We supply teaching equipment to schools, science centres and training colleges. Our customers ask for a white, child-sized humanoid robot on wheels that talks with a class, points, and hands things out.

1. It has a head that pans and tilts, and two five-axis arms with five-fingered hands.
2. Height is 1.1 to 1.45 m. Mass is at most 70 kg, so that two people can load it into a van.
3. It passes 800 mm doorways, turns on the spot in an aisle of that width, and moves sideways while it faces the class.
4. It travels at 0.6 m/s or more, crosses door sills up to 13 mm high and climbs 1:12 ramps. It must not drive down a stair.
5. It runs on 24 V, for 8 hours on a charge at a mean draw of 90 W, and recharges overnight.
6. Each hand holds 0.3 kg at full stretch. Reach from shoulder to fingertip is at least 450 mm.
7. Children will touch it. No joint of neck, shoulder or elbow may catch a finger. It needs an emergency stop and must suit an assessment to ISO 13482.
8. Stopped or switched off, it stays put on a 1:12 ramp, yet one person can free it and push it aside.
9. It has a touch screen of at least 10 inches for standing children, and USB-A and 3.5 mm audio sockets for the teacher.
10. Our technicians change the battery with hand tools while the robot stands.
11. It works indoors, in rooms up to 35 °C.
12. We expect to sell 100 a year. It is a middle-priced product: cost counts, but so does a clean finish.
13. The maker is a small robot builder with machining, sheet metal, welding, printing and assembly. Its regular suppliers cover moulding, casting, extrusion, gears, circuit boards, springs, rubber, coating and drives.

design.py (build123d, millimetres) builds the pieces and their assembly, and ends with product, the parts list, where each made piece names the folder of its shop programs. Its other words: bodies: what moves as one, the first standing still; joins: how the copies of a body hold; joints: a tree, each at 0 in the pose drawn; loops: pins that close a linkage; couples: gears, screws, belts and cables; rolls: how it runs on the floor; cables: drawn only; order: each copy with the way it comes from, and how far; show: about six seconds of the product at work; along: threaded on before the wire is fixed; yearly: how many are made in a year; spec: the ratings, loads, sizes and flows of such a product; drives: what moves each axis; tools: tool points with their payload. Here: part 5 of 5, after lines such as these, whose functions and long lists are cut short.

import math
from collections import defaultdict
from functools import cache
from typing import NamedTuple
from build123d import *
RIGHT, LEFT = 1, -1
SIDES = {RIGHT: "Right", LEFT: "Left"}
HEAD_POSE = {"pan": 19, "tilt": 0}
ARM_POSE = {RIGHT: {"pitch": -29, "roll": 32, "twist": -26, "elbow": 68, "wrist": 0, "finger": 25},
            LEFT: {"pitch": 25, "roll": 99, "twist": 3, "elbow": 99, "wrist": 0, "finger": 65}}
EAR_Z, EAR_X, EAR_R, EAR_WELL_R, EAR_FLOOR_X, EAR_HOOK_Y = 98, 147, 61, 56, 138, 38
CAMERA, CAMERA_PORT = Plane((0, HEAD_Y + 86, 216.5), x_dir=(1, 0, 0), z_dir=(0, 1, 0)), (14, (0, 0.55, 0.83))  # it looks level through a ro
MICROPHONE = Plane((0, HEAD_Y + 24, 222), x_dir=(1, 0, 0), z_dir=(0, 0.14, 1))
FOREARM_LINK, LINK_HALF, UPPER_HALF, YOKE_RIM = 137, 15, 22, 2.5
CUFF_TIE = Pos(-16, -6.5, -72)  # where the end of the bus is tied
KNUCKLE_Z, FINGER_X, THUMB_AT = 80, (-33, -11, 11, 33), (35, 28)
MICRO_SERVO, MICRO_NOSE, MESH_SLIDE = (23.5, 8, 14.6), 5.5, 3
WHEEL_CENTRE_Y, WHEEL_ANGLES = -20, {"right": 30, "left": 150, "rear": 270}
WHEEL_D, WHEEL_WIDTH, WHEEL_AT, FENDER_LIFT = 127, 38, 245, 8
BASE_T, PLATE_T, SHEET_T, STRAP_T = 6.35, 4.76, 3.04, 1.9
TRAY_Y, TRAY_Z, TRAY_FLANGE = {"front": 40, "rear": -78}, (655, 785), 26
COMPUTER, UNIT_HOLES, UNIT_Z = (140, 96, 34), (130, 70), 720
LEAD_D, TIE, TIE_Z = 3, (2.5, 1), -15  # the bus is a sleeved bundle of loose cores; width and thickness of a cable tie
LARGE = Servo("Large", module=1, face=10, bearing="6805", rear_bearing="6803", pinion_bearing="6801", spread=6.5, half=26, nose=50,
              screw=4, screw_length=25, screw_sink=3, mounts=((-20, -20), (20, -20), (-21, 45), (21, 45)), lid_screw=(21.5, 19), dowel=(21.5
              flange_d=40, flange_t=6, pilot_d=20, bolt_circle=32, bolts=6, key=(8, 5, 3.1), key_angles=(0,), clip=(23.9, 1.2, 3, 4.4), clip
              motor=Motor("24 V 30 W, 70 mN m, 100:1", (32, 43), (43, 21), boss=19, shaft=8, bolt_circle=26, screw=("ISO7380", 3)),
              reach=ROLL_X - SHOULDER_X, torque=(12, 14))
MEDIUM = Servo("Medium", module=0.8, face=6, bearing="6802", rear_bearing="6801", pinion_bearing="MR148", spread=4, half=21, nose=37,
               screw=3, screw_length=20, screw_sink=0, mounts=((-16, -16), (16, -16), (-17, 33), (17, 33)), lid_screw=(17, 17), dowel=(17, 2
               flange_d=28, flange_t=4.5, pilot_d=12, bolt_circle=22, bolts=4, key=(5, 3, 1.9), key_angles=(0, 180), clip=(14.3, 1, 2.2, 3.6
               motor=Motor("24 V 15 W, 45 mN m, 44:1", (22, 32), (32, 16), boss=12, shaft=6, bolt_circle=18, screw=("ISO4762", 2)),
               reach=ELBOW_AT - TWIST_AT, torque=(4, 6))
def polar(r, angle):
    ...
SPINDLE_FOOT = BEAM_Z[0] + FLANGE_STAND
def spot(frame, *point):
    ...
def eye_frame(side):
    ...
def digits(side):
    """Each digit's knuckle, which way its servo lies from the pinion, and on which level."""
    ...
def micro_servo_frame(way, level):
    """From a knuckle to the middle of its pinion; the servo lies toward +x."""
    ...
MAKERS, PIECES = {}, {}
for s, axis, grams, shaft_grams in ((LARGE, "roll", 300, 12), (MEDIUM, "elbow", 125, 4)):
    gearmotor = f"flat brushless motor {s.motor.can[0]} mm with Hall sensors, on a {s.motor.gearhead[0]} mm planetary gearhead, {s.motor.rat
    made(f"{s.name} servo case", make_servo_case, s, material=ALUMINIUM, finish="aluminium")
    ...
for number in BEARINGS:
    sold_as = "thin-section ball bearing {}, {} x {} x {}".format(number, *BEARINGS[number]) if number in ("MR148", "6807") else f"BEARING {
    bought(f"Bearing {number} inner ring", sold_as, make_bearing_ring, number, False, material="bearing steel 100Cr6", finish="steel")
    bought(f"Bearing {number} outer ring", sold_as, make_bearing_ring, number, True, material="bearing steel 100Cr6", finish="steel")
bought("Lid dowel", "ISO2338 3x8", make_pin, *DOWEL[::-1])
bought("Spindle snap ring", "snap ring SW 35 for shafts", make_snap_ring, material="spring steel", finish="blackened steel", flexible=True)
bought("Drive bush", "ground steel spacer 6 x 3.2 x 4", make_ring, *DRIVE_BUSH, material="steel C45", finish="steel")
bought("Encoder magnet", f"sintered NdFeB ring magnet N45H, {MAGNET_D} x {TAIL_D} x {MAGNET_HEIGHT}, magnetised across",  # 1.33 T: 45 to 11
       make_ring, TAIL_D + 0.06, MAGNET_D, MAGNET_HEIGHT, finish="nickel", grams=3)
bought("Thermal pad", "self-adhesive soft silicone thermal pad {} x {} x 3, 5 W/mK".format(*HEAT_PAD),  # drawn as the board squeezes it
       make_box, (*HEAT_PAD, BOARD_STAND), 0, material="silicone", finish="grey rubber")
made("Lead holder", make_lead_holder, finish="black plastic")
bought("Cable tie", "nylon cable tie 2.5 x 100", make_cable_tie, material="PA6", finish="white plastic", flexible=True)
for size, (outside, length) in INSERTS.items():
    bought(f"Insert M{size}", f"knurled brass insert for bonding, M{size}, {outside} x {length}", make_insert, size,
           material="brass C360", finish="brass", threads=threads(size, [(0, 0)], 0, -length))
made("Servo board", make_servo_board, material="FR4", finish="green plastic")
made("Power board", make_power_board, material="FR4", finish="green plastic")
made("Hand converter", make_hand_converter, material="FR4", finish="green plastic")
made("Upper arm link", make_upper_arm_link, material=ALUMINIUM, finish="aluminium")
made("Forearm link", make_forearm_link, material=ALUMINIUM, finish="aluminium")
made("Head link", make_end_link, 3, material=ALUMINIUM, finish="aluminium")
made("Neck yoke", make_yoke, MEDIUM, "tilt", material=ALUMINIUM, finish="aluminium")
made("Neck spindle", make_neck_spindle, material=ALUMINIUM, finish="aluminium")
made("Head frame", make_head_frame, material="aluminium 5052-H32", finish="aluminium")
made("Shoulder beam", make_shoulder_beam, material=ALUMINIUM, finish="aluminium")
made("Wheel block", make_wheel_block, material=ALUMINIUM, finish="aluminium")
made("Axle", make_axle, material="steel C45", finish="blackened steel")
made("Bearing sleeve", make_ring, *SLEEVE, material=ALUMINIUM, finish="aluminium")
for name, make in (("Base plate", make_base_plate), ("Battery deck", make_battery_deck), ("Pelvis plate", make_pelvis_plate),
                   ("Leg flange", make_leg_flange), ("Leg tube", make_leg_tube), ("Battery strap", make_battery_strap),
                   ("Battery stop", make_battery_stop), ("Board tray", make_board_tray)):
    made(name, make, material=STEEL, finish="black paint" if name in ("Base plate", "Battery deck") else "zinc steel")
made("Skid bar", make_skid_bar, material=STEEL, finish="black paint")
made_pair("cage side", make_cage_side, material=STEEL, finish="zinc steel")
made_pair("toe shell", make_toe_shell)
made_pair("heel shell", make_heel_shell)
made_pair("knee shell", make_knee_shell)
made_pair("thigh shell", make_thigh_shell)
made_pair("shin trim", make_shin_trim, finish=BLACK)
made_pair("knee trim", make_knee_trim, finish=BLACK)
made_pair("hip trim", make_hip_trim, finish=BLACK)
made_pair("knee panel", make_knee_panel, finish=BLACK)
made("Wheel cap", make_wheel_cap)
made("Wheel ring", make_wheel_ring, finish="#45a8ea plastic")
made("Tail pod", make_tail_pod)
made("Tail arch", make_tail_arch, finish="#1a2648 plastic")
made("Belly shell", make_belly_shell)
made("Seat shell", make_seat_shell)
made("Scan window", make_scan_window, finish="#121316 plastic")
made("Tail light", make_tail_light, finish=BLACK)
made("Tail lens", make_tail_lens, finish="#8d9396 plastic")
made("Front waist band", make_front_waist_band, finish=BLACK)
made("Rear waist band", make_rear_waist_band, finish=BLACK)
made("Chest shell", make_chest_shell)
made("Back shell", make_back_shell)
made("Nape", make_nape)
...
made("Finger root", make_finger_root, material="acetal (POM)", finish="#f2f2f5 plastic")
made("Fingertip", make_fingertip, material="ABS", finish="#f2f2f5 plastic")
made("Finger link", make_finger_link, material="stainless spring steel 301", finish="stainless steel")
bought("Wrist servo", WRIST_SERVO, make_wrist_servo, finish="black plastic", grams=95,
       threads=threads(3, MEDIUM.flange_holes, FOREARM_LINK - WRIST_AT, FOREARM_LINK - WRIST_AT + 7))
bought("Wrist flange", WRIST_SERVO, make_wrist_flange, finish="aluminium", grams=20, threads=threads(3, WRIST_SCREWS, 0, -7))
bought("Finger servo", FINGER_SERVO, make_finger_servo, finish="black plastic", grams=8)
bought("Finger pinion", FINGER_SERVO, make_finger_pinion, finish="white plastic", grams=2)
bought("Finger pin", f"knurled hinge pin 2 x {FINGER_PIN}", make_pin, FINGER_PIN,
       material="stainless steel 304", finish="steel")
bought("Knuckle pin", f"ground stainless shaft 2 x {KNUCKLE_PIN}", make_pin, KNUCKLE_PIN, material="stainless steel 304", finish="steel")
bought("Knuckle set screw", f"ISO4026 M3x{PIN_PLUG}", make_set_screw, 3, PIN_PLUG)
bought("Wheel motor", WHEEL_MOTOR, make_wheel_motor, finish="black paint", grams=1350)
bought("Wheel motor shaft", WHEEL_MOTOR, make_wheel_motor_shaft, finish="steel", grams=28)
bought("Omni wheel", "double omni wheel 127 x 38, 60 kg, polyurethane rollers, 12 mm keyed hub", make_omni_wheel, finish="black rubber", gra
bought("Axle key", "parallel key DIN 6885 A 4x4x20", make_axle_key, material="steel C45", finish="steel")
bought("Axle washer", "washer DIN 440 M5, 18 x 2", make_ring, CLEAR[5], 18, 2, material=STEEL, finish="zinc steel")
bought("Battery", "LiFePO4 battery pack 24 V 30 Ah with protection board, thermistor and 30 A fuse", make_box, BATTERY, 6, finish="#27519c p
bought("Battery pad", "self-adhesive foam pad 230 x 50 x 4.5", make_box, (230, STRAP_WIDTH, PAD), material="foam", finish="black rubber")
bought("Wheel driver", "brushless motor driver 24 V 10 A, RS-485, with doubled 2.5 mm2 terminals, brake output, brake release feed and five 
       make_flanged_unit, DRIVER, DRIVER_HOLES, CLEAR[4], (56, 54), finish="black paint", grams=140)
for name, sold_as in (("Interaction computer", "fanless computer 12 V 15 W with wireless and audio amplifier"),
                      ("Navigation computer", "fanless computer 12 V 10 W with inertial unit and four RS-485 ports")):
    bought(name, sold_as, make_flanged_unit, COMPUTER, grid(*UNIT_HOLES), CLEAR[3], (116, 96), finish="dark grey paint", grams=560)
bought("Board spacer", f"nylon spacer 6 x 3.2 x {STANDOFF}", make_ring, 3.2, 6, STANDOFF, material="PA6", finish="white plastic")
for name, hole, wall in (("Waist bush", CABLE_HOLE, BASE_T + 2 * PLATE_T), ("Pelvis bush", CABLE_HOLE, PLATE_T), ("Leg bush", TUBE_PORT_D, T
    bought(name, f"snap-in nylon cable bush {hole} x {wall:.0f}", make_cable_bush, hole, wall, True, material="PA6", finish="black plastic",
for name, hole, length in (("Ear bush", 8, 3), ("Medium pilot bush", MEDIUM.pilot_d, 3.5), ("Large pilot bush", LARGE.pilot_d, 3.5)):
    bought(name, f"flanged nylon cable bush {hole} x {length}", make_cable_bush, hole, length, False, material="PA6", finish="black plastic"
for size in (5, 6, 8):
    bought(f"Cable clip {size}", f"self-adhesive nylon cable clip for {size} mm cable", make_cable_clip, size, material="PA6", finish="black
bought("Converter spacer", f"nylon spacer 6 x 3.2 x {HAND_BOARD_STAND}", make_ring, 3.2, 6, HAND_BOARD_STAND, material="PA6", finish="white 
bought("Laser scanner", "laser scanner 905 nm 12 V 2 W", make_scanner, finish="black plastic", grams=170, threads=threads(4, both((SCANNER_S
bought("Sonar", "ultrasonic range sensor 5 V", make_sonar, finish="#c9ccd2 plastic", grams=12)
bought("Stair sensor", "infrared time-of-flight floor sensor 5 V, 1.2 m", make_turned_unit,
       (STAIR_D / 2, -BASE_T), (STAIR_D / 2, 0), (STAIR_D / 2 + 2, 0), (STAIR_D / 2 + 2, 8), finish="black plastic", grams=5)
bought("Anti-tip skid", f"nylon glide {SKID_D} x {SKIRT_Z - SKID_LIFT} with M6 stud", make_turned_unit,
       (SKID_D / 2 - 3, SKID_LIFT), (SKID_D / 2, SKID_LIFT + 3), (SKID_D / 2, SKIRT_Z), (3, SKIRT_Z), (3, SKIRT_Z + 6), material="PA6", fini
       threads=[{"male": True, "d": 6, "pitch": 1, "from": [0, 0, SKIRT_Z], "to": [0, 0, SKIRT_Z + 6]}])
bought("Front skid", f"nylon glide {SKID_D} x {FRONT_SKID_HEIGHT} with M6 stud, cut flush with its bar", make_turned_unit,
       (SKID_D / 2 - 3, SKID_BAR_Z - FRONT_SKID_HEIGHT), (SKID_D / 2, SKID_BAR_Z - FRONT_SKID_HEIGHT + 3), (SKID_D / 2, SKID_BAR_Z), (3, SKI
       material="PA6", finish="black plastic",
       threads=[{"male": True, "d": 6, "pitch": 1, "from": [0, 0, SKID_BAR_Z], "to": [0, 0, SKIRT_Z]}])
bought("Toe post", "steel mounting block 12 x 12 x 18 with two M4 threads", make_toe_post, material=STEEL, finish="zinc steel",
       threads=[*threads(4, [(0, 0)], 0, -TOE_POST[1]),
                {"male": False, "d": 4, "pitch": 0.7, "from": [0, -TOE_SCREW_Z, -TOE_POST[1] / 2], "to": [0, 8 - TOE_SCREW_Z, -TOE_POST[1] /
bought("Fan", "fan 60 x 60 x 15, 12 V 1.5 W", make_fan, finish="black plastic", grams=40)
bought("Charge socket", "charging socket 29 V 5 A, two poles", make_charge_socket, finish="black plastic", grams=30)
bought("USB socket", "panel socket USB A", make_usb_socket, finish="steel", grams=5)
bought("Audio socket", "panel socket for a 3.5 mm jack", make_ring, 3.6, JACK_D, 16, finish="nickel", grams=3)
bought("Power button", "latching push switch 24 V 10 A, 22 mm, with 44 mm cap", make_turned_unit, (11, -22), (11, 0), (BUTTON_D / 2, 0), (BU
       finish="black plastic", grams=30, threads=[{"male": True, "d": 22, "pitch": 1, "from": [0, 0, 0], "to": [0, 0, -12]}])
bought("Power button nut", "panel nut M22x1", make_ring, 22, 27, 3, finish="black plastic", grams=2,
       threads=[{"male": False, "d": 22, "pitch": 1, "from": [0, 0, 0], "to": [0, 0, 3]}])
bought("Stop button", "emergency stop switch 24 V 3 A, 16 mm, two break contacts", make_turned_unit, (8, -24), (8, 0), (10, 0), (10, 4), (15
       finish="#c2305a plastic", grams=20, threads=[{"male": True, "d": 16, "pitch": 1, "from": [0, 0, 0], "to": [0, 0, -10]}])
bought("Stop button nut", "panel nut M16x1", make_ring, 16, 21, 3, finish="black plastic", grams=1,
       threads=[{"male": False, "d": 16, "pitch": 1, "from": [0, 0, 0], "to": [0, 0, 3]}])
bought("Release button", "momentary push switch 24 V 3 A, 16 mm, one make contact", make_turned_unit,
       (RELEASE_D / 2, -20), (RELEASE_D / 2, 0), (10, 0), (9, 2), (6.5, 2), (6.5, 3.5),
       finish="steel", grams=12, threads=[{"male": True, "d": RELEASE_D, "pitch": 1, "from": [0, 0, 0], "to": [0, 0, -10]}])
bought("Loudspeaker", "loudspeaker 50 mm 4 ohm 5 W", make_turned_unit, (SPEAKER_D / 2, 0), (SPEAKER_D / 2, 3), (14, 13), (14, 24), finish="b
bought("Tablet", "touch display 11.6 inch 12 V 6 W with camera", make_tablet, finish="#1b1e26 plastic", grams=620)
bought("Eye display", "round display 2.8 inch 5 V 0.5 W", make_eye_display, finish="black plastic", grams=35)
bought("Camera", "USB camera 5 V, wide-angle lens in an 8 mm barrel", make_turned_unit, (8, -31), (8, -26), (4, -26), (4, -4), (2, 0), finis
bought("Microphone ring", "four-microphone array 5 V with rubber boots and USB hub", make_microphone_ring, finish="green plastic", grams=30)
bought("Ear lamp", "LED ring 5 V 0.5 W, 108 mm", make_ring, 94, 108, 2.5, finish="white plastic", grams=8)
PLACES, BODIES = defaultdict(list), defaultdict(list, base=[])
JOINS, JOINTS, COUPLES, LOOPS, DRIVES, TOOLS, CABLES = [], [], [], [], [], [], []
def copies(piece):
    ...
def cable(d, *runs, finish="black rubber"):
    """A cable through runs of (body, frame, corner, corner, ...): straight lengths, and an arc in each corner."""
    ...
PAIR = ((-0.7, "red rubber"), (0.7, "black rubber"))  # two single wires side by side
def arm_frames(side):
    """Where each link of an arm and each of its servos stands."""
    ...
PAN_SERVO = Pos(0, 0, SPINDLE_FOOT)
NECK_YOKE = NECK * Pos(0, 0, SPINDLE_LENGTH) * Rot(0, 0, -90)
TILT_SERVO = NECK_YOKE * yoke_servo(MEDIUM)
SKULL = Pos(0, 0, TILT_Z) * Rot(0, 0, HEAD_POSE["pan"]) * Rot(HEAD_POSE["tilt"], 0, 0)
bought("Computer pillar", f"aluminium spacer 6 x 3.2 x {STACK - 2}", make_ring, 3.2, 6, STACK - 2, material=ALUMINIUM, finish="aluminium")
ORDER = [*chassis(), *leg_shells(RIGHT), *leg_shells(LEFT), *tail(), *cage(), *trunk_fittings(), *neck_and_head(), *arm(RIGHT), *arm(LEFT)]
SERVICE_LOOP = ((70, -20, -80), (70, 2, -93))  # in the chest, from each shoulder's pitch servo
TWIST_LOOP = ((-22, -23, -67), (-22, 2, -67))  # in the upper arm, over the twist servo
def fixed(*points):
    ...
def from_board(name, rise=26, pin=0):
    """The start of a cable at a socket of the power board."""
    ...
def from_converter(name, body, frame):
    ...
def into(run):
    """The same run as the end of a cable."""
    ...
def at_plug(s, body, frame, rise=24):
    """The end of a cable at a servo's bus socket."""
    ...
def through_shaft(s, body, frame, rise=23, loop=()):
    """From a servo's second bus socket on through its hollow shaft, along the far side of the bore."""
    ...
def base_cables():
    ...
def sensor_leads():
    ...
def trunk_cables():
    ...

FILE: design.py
def up_medium_yoke(body, frame, side=-1):
    """From the hollow shaft under a yoke, past the gearhead of the servo on it."""
    return body, frame, (2 * side, -1, -3), (2 * side, -1, 11), (15 * side, 18, 24), (17 * side, 22, 46)


def head_cables():
    crown, media, deck = SKULL * MICROPHONE.location, TRAY_Y["front"] + 16, FOREARM_LINK + SHEET_T
    cable(LEAD_D, from_board("neck"), fixed((22, -112, 805), (16, -50, 825)), at_plug(MEDIUM, "base", PAN_SERVO))
    cable(LEAD_D, through_shaft(MEDIUM, "base", PAN_SERVO), up_medium_yoke("neck", NECK_YOKE), at_plug(MEDIUM, "neck", TILT_SERVO))
    cable(3.5, fixed((12, media, UNIT_Z + COMPUTER[1] / 2), (12, media, 800), (2.5, -1, 820), (2.5, -1, SPINDLE_FOOT)), up_medium_yoke("neck", NECK_YOKE, 1),
          ("head", SKULL, (30, -30, 50), (12, -38, deck)), ("head", crown, (0, -22, -16), (0, -22, 0)))
    cable(2, ("head", crown, (0, 20, 0), (0, 16, -26)), ("head", SKULL, CAMERA.origin + (0, -26, -24), CAMERA.origin + (0, -28, -8)))
    for side in SIDES:
        cable(3, ("head", crown, (side * 20, 12, 0), (side * 20, 12, -30)), ("head", SKULL * eye_frame(side), (0, 0, -35), (0, 0, -14)))
        for y, finish in PAIR:
            cable(1.2, ("head", crown, (side * 20, y - 12, 0), (side * 20, y - 12, -20)),
                  ("head", SKULL, (side * 85, y, deck + 15), (side * 85, y, EAR_Z), (side * 145, y, EAR_Z), (side * 142.5, y, EAR_Z + 47)), finish=finish)


def arm_cables(side):
    hand, at = SIDES[side].lower(), arm_frames(side)
    shoulder, upper, housing, forearm, palm = (f"{hand} {name}" for name in ("shoulder", "upper arm", "elbow housing", "forearm", "hand"))
    cable(LEAD_D, from_board(f"{hand} arm"), fixed((side * 48, -112, 805), (side * 48, -60, 825)), at_plug(LARGE, "base", at["pitch"], 28))
    loop = [(-side * ahead, y, z) for ahead, y, z in SERVICE_LOOP]
    cable(LEAD_D, through_shaft(LARGE, "base", at["pitch"], 36, loop),
          (shoulder, at["yoke"], (0, -2.4, -6), (0, -2.4, 9.8), (0, 18, 9.8), (-21, 32, 22), (-21, 34, 50)),
          at_plug(LARGE, shoulder, at["roll"]))
    cable(LEAD_D, through_shaft(LARGE, shoulder, at["roll"]), (upper, at["upper arm"], (0, -21, 2), (0, -37.5, 2), (0, -37.5, -42)),
          at_plug(MEDIUM, upper, at["twist"]))
    cable(LEAD_D, through_shaft(MEDIUM, upper, at["twist"], 33, TWIST_LOOP), up_medium_yoke(housing, at["bracket"]), at_plug(MEDIUM, housing, at["elbow"]))
    cable(LEAD_D, through_shaft(MEDIUM, housing, at["elbow"]),
          (forearm, at["forearm"], (-21, 0, 2), (-39, 0, 2), (-39, 0, -20), (-30.5, 0, -31), (-30.5, 0, -52)),
          (forearm, at["forearm"] * CUFF_TIE, (0, LEAD_D / 2, 8), (0, LEAD_D / 2, -10), (3, -16, -18)),
          into(from_converter("in", forearm, at["converter"])))
    cable(3, from_converter("wrist", forearm, at["converter"]), (forearm, at["forearm"], (0, -17.5, -FOREARM_LINK)))
    cable(3, from_converter("hand", forearm, at["converter"]), (forearm, at["forearm"], (0, 22, -126.5), (0, -1, -126.5), (0, 0, -145)),
          (palm, at["hand"], (0, 2, 6), (4, 4, 30), (4, 4, 45.5)))
    for knuckle, way, level in digits(side).values():
        x, _, z = spot(knuckle * micro_servo_frame(way, level), 16, 0, MICRO_NOSE - MICRO_SERVO[0])
        for u, finish in PAIR if level < 0 else ():
            lane = [(side * 5, u + 3, 28), (side * 5, u - 5, z)] if z < THUMB_AT[1] else [(0, u - 5, 41.5), (x, u - 5, 41.5)]
            cable(1, (palm, at["hand"], (4 + u, 6.5, 45.5), (4 + u, 6.5, 38), *lane, (x, u - 5, z)), finish=finish)


base_cables()
sensor_leads()
trunk_cables()
head_cables()
arm_cables(RIGHT)
arm_cables(LEFT)


def gesture(seconds, head, roll, **arms):
    move = {"roll": roll, "neck pan": head[0] - HEAD_POSE["pan"], "neck tilt": head[1] - HEAD_POSE["tilt"]}
    move |= {f"{name} wheel": math.degrees(polar(roll, WHEEL_ANGLES[name])[1] / (WHEEL_D / 2)) for name in ("right", "left")}
    for hand, angles in arms.items():
        side = RIGHT if hand == "right" else LEFT
        *limb, curl = (angle - drawn for angle, drawn in zip(angles, ARM_POSE[side].values()))
        move |= {f"{hand} {joint}": angle for joint, angle in zip(("shoulder pitch", "shoulder roll", "arm twist", "elbow", "wrist"), limb)}
        move |= {f"{hand} {digit}": curl for digit in digits(side)}
    return {"move": move, "seconds": seconds}

SHOW = [gesture(1.5, (0, 8), 300, right=(90, 75, 0, 85, 80, 0), left=(10, 25, 0, 30, 0, 10)),
        gesture(0.6, (-25, 8), 300, right=(90, 75, 0, 30, 80, 0), left=(10, 25, -20, 45, 0, 10)),
        gesture(0.6, (-40, 0), 300, right=(90, 75, 0, 85, 80, 0), left=(25, 40, -40, 60, -30, 10)),
        gesture(1.2, (50, 12), 300, right=(25, 30, -45, 60, 0, 10), left=(95, 60, 0, 5, -70, 0)),
        gesture(1.0, (0, -15), 300, right=(50, 15, 0, 40, 0, 70), left=(20, 40, 0, 60, 0, 40)),
        gesture(1.3, tuple(HEAD_POSE.values()), 0, right=ARM_POSE[RIGHT].values(), left=ARM_POSE[LEFT].values())]

if __name__ == "__main__":
    assembly = Compound(children=[
        *copies("Large servo case"),  # Large servo case
        *copies("Large servo lid"),  # Large servo lid
        *copies("Large servo shaft"),  # Large servo shaft
        *copies("Large servo wheel"),  # Large servo wheel
        *copies("Large servo pinion"),  # Large servo pinion
        *copies("Large yoke"),  # Large yoke
        *copies("Large gearmotor"),  # Large gearmotor
        *copies("Large gearmotor shaft"),  # Large gearmotor shaft
        *copies("Large key"),  # Large key
        *copies("Large circlip"),  # Large circlip
        *copies("Medium servo case"),  # Medium servo case
        *copies("Medium servo lid"),  # Medium servo lid
        *copies("Medium servo shaft"),  # Medium servo shaft
        *copies("Medium servo wheel"),  # Medium servo wheel
        *copies("Medium servo pinion"),  # Medium servo pinion
        *copies("Medium yoke"),  # Medium yoke
        *copies("Medium gearmotor"),  # Medium gearmotor
        *copies("Medium gearmotor shaft"),  # Medium gearmotor shaft
        *copies("Medium key"),  # Medium key
        *copies("Medium circlip"),  # Medium circlip
        *copies("Bearing MR148 inner ring"),  # Bearing MR148 inner ring
        *copies("Bearing MR148 outer ring"),  # Bearing MR148 outer ring
        *copies("Bearing 6801 inner ring"),  # Bearing 6801 inner ring
        *copies("Bearing 6801 outer ring"),  # Bearing 6801 outer ring
        *copies("Bearing 6802 inner ring"),  # Bearing 6802 inner ring
        *copies("Bearing 6802 outer ring"),  # Bearing 6802 outer ring
        *copies("Bearing 6803 inner ring"),  # Bearing 6803 inner ring
        *copies("Bearing 6803 outer ring"),  # Bearing 6803 outer ring
        *copies("Bearing 6805 inner ring"),  # Bearing 6805 inner ring
        *copies("Bearing 6805 outer ring"),  # Bearing 6805 outer ring
        *copies("Bearing 6807 inner ring"),  # Bearing 6807 inner ring
        *copies("Bearing 6807 outer ring"),  # Bearing 6807 outer ring
        *copies("Bearing 6002 inner ring"),  # Bearing 6002 inner ring
        *copies("Bearing 6002 outer ring"),  # Bearing 6002 outer ring
        *copies("Lid dowel"),  # Lid dowel
        *copies("Spindle snap ring"),  # Spindle snap ring
        *copies("Drive bush"),  # Drive bush
        *copies("Encoder magnet"),  # Encoder magnet
        *copies("Thermal pad"),  # Thermal pad
        *copies("Lead holder"),  # Lead holder
        *copies("Cable tie"),  # Cable tie
        *copies("Servo board"),  # Servo board
        *copies("Power board"),  # Power board
        *copies("Hand converter"),  # Hand converter
        *copies("Upper arm link"),  # Upper arm link
        *copies("Forearm link"),  # Forearm link
        *copies("Head link"),  # Head link
        *copies("Neck yoke"),  # Neck yoke
        *copies("Neck spindle"),  # Neck spindle
        *copies("Head frame"),  # Head frame
        *copies("Shoulder beam"),  # Shoulder beam
        *copies("Wheel block"),  # Wheel block
        *copies("Axle"),  # Axle
        *copies("Bearing sleeve"),  # Bearing sleeve
        *copies("Base plate"),  # Base plate
        *copies("Battery deck"),  # Battery deck
        *copies("Pelvis plate"),  # Pelvis plate
        *copies("Leg flange"),  # Leg flange
        *copies("Leg tube"),  # Leg tube
        *copies("Battery strap"),  # Battery strap
        *copies("Battery stop"),  # Battery stop
        *copies("Board tray"),  # Board tray
        *copies("Right cage side"),  # Right cage side
        *copies("Left cage side"),  # Left cage side
        *copies("Right toe shell"),  # Right toe shell
        *copies("Left toe shell"),  # Left toe shell
        *copies("Right heel shell"),  # Right heel shell
        *copies("Left heel shell"),  # Left heel shell
        *copies("Right knee shell"),  # Right knee shell
        *copies("Left knee shell"),  # Left knee shell
        *copies("Right thigh shell"),  # Right thigh shell
        *copies("Left thigh shell"),  # Left thigh shell
        *copies("Right shin trim"),  # Right shin trim
        *copies("Left shin trim"),  # Left shin trim
        *copies("Right knee trim"),  # Right knee trim
        *copies("Left knee trim"),  # Left knee trim
        *copies("Right hip trim"),  # Right hip trim
        *copies("Left hip trim"),  # Left hip trim
        *copies("Right knee panel"),  # Right knee panel
        *copies("Left knee panel"),  # Left knee panel
        *copies("Wheel cap"),  # Wheel cap
        *copies("Wheel ring"),  # Wheel ring
        *copies("Tail pod"),  # Tail pod
        *copies("Tail arch"),  # Tail arch
        *copies("Belly shell"),  # Belly shell
        *copies("Seat shell"),  # Seat shell
        *copies("Scan window"),  # Scan window
        *copies("Tail light"),  # Tail light
        *copies("Tail lens"),  # Tail lens
        *copies("Front waist band"),  # Front waist band
        *copies("Rear waist band"),  # Rear waist band
        *copies("Chest shell"),  # Chest shell
        *copies("Back shell"),  # Back shell
        *copies("Nape"),  # Nape
        *copies("Back panel"),  # Back panel
        *copies("Collar"),  # Collar
        *copies("Shoulder ring"),  # Shoulder ring
        *copies("Tablet housing"),  # Tablet housing
        *copies("Face shell"),  # Face shell
        *copies("Skull shell"),  # Skull shell
        *copies("Front neck bowl"),  # Front neck bowl
        *copies("Rear neck bowl"),  # Rear neck bowl
        *copies("Ear ring"),  # Ear ring
        *copies("Ear disc"),  # Ear disc
        *copies("Eye lens"),  # Eye lens
        *copies("Eye ring"),  # Eye ring
        *copies("Right cap front"),  # Right cap front
        *copies("Left cap front"),  # Left cap front
        *copies("Right cap rear"),  # Right cap rear
        *copies("Left cap rear"),  # Left cap rear
        *copies("Shoulder guard"),  # Shoulder guard
        *copies("Right sleeve front"),  # Right sleeve front
        *copies("Left sleeve front"),  # Left sleeve front
        *copies("Right sleeve rear"),  # Right sleeve rear
        *copies("Left sleeve rear"),  # Left sleeve rear
        *copies("Elbow cover"),  # Elbow cover
        *copies("Elbow shell"),  # Elbow shell
        *copies("Elbow guard"),  # Elbow guard
        *copies("Cuff"),  # Cuff
        *copies("Forearm cover"),  # Forearm cover
        *copies("Forearm shell"),  # Forearm shell
        *copies("Right palm"),  # Right palm
        *copies("Right hand back"),  # Right hand back
        *copies("Left palm"),  # Left palm
        *copies("Left hand back"),  # Left hand back
        *copies("Finger root"),  # Finger root
        *copies("Fingertip"),  # Fingertip
        *copies("Finger link"),  # Finger link
        *copies("Wrist servo"),  # Wrist servo
        *copies("Wrist flange"),  # Wrist flange
        *copies("Finger servo"),  # Finger servo
        *copies("Finger pinion"),  # Finger pinion
        *copies("Finger pin"),  # Finger pin
        *copies("Knuckle pin"),  # Knuckle pin
        *copies("Wheel motor"),  # Wheel motor
        *copies("Wheel motor shaft"),  # Wheel motor shaft
        *copies("Omni wheel"),  # Omni wheel
        *copies("Axle key"),  # Axle key
        *copies("Axle washer"),  # Axle washer
        *copies("Battery"),  # Battery
        *copies("Battery pad"),  # Battery pad
        *copies("Wheel driver"),  # Wheel driver
        *copies("Interaction computer"),  # Interaction computer
        *copies("Navigation computer"),  # Navigation computer
        *copies("Board spacer"),  # Board spacer
        *copies("Waist bush"),  # Waist bush
        *copies("Pelvis bush"),  # Pelvis bush
        *copies("Leg bush"),  # Leg bush
        *copies("Ear bush"),  # Ear bush
        *copies("Medium pilot bush"),  # Medium pilot bush
        *copies("Large pilot bush"),  # Large pilot bush
        *copies("Cable clip 5"),  # Cable clip 5
        *copies("Cable clip 6"),  # Cable clip 6
        *copies("Cable clip 8"),  # Cable clip 8
        *copies("Converter spacer"),  # Converter spacer
        *copies("Laser scanner"),  # Laser scanner
        *copies("Sonar"),  # Sonar
        *copies("Stair sensor"),  # Stair sensor
        *copies("Anti-tip skid"),  # Anti-tip skid
        *copies("Skid bar"),  # Skid bar
        *copies("Front skid"),  # Front skid
        *copies("Toe post"),  # Toe post
        *copies("Fan"),  # Fan
        *copies("Charge socket"),  # Charge socket
        *copies("USB socket"),  # USB socket
        *copies("Audio socket"),  # Audio socket
        *copies("Power button"),  # Power button
        *copies("Power button nut"),  # Power button nut
        *copies("Stop button"),  # Stop button
        *copies("Stop button nut"),  # Stop button nut
        *copies("Release button"),  # Release button
        *copies("Loudspeaker"),  # Loudspeaker
        *copies("Tablet"),  # Tablet
        *copies("Eye display"),  # Eye display
        *copies("Camera"),  # Camera
        *copies("Microphone ring"),  # Microphone ring
        *copies("Ear lamp"),  # Ear lamp
        *copies("Computer pillar"),  # Computer pillar
        *copies("Cap screw M4x12"),  # Cap screw M4x12
        *copies("Cap screw M6x14"),  # Cap screw M6x14
        *copies("Cap screw M5x16"),  # Cap screw M5x16
        *copies("Button screw M5x12"),  # Button screw M5x12
        *copies("Cap screw M4x8"),  # Cap screw M4x8
        *copies("Cap screw M6x75"),  # Cap screw M6x75
        *copies("Cap screw M4x10"),  # Cap screw M4x10
        *copies("Cap screw M3x8"),  # Cap screw M3x8
        *copies("Button screw M4x10"),  # Button screw M4x10
        *copies("Button screw M3x6"),  # Button screw M3x6
        *copies("Cap screw M3x20"),  # Cap screw M3x20
        *copies("Cap screw M2x6"),  # Cap screw M2x6
        *copies("Cap screw M4x25"),  # Cap screw M4x25
        *copies("Cap screw M6x16"),  # Cap screw M6x16
        *copies("Cap screw M3x14"),  # Cap screw M3x14
        *copies("Button screw M3x8"),  # Button screw M3x8
        *copies("Cap screw M3x50"),  # Cap screw M3x50
        *copies("Cap screw M3x12"),  # Cap screw M3x12
        *copies("Cap screw M3x10"),  # Cap screw M3x10
        *copies("Button screw M4x8"),  # Button screw M4x8
        *copies("Cap screw M2x8"),  # Cap screw M2x8
        *copies("Cap screw M3x16"),  # Cap screw M3x16
        *copies("Knuckle set screw"),  # Knuckle set screw
        *copies("Insert M3"),  # Insert M3
        *copies("Insert M4"),  # Insert M4
    ])

product = {
    "name": "Educational service humanoid",
    "yearly": 100,
    "pieces": PIECES,
    "bodies": BODIES,
    "joins": JOINS,
    "joints": JOINTS,  # each range holds alone; the controller also keeps the arms off trunk, tablet and head
    "couples": COUPLES,
    "loops": LOOPS,
    "drives": DRIVES,
    "tools": TOOLS,
    "rolls": {"along": [1, 0, 0], "wheels": [["rear wheel", "Omni wheel-3"]]},
    # Rails, all from the power board
    #   battery  24 V 30 A   pack with its own fuse; two 4 mm2 wires up the left leg tube to J1
    #   charge   29 V 5 A    2 x 0.75 mm2 from the socket to J9; diode D2 keeps the socket dead, F7 is 7.5 A, and the drives are off while it is fed
    #   wheels   24 V 15 A   F1, relay K1 and Q1, Q2; 2 x 2.5 mm2 from J2 (Mega-Fit, 1.5 to 4 mm2) down the right leg tube, and on from driver to
    #                        driver. Four cores of 0.2 mm2 from J13 (PH, to 0.22 mm2) run with them: the RS-485 pair, ground and the release feed
    #   release  24 V 2 A    F8, straight from the pack, and the release button on J12, to the drivers' release feeds: 0.75 A into the brakes alone
    #   servos   24 V 15 A   F2, relay K2 and Q3, Q4; then F4 and F5 (7.5 A) to the arms' J3 and J4, and F6 (3 A) to the neck's J5; their pairs
    #                        leave by J14 to J16. Each length of the bus has the same plugs at both ends: Nano-Fit (8 A) on 2 x 0.5 mm2, SH on
    #                        2 x 0.08 mm2. Its four fine-strand FEP cores lie loose in a braided sleeve, are laid straight at the middle of the
    #                        joint's range, and are tied on both sides of the joint: from tie to tie none twists by more than 360 degrees a metre
    #   12 V 3 A             F3, the power button on J7 and U1; J6 to the navigation computer with its sensors, J11 to the fan: 1.2 A
    #   12 V 5 A             F3, the power button and U2; J10 to the interaction computer with tablet, loudspeakers and 5 V 2 A of USB: 3.7 A
    #   6 V 3 A              the hand converter in each forearm
    # Loads
    #   3 wheel motors (2.5 A, 5 A peak) with encoders: a 10 A driver and a 6 mm cable each. The drivers ramp at 1.2 m/s2, half of what lifts a wheel
    #     While the release button is held, stopped or switched off, the robot rolls at about 30 N, half of what lifts a wheel. It shuts down with a tenth
    #     of its charge left, which frees the brakes for four hours; the charger feeds the button too
    #   4 large gear motors (1.7 A, limited to 1.95) and 6 medium ones (0.8 A, limited to 1.2): one lead for the windings and one for the Hall sensors
    #     from the servo board, which measures the current and the joint's angle. Without supply its relay shorts the windings, and an arm sinks slowly
    #   2 wrist servos: own drivers; a 3 mm cable from the hand converter, where the arm's bus ends
    #   10 finger servos: own drivers; the hand converter gives them 6 V and turns the bus into their one-wire signal. The hand's cable ends at
    #     one of them, and three-wire leads, drawn as pairs, run on to the others
    #   stop button: four cores to J8. One contact drops K1 and K2, the other the transistors behind them, each rail's through a diode of its own;
    #     the supervisor U3 reads both contacts, tests both channels and waits for a reset
    #   7 floor sensors and the sonars of toes, thighs and tail: inputs of the nearest wheel driver, 2.5 mm leads
    #   scanner, belly sonar and belly floor sensor: navigation computer
    #   tablet, loudspeakers and rear sockets: interaction computer; camera, eyes and ear lamps: hub of the microphone ring, USB through the neck
    "cables": CABLES,
    "order": ORDER,
    "show": SHOW,
    "spec": {"size": [None, None, 1285], "grams": 60000, "volts": 24, "watts": 90, "run_hours": 8},
}
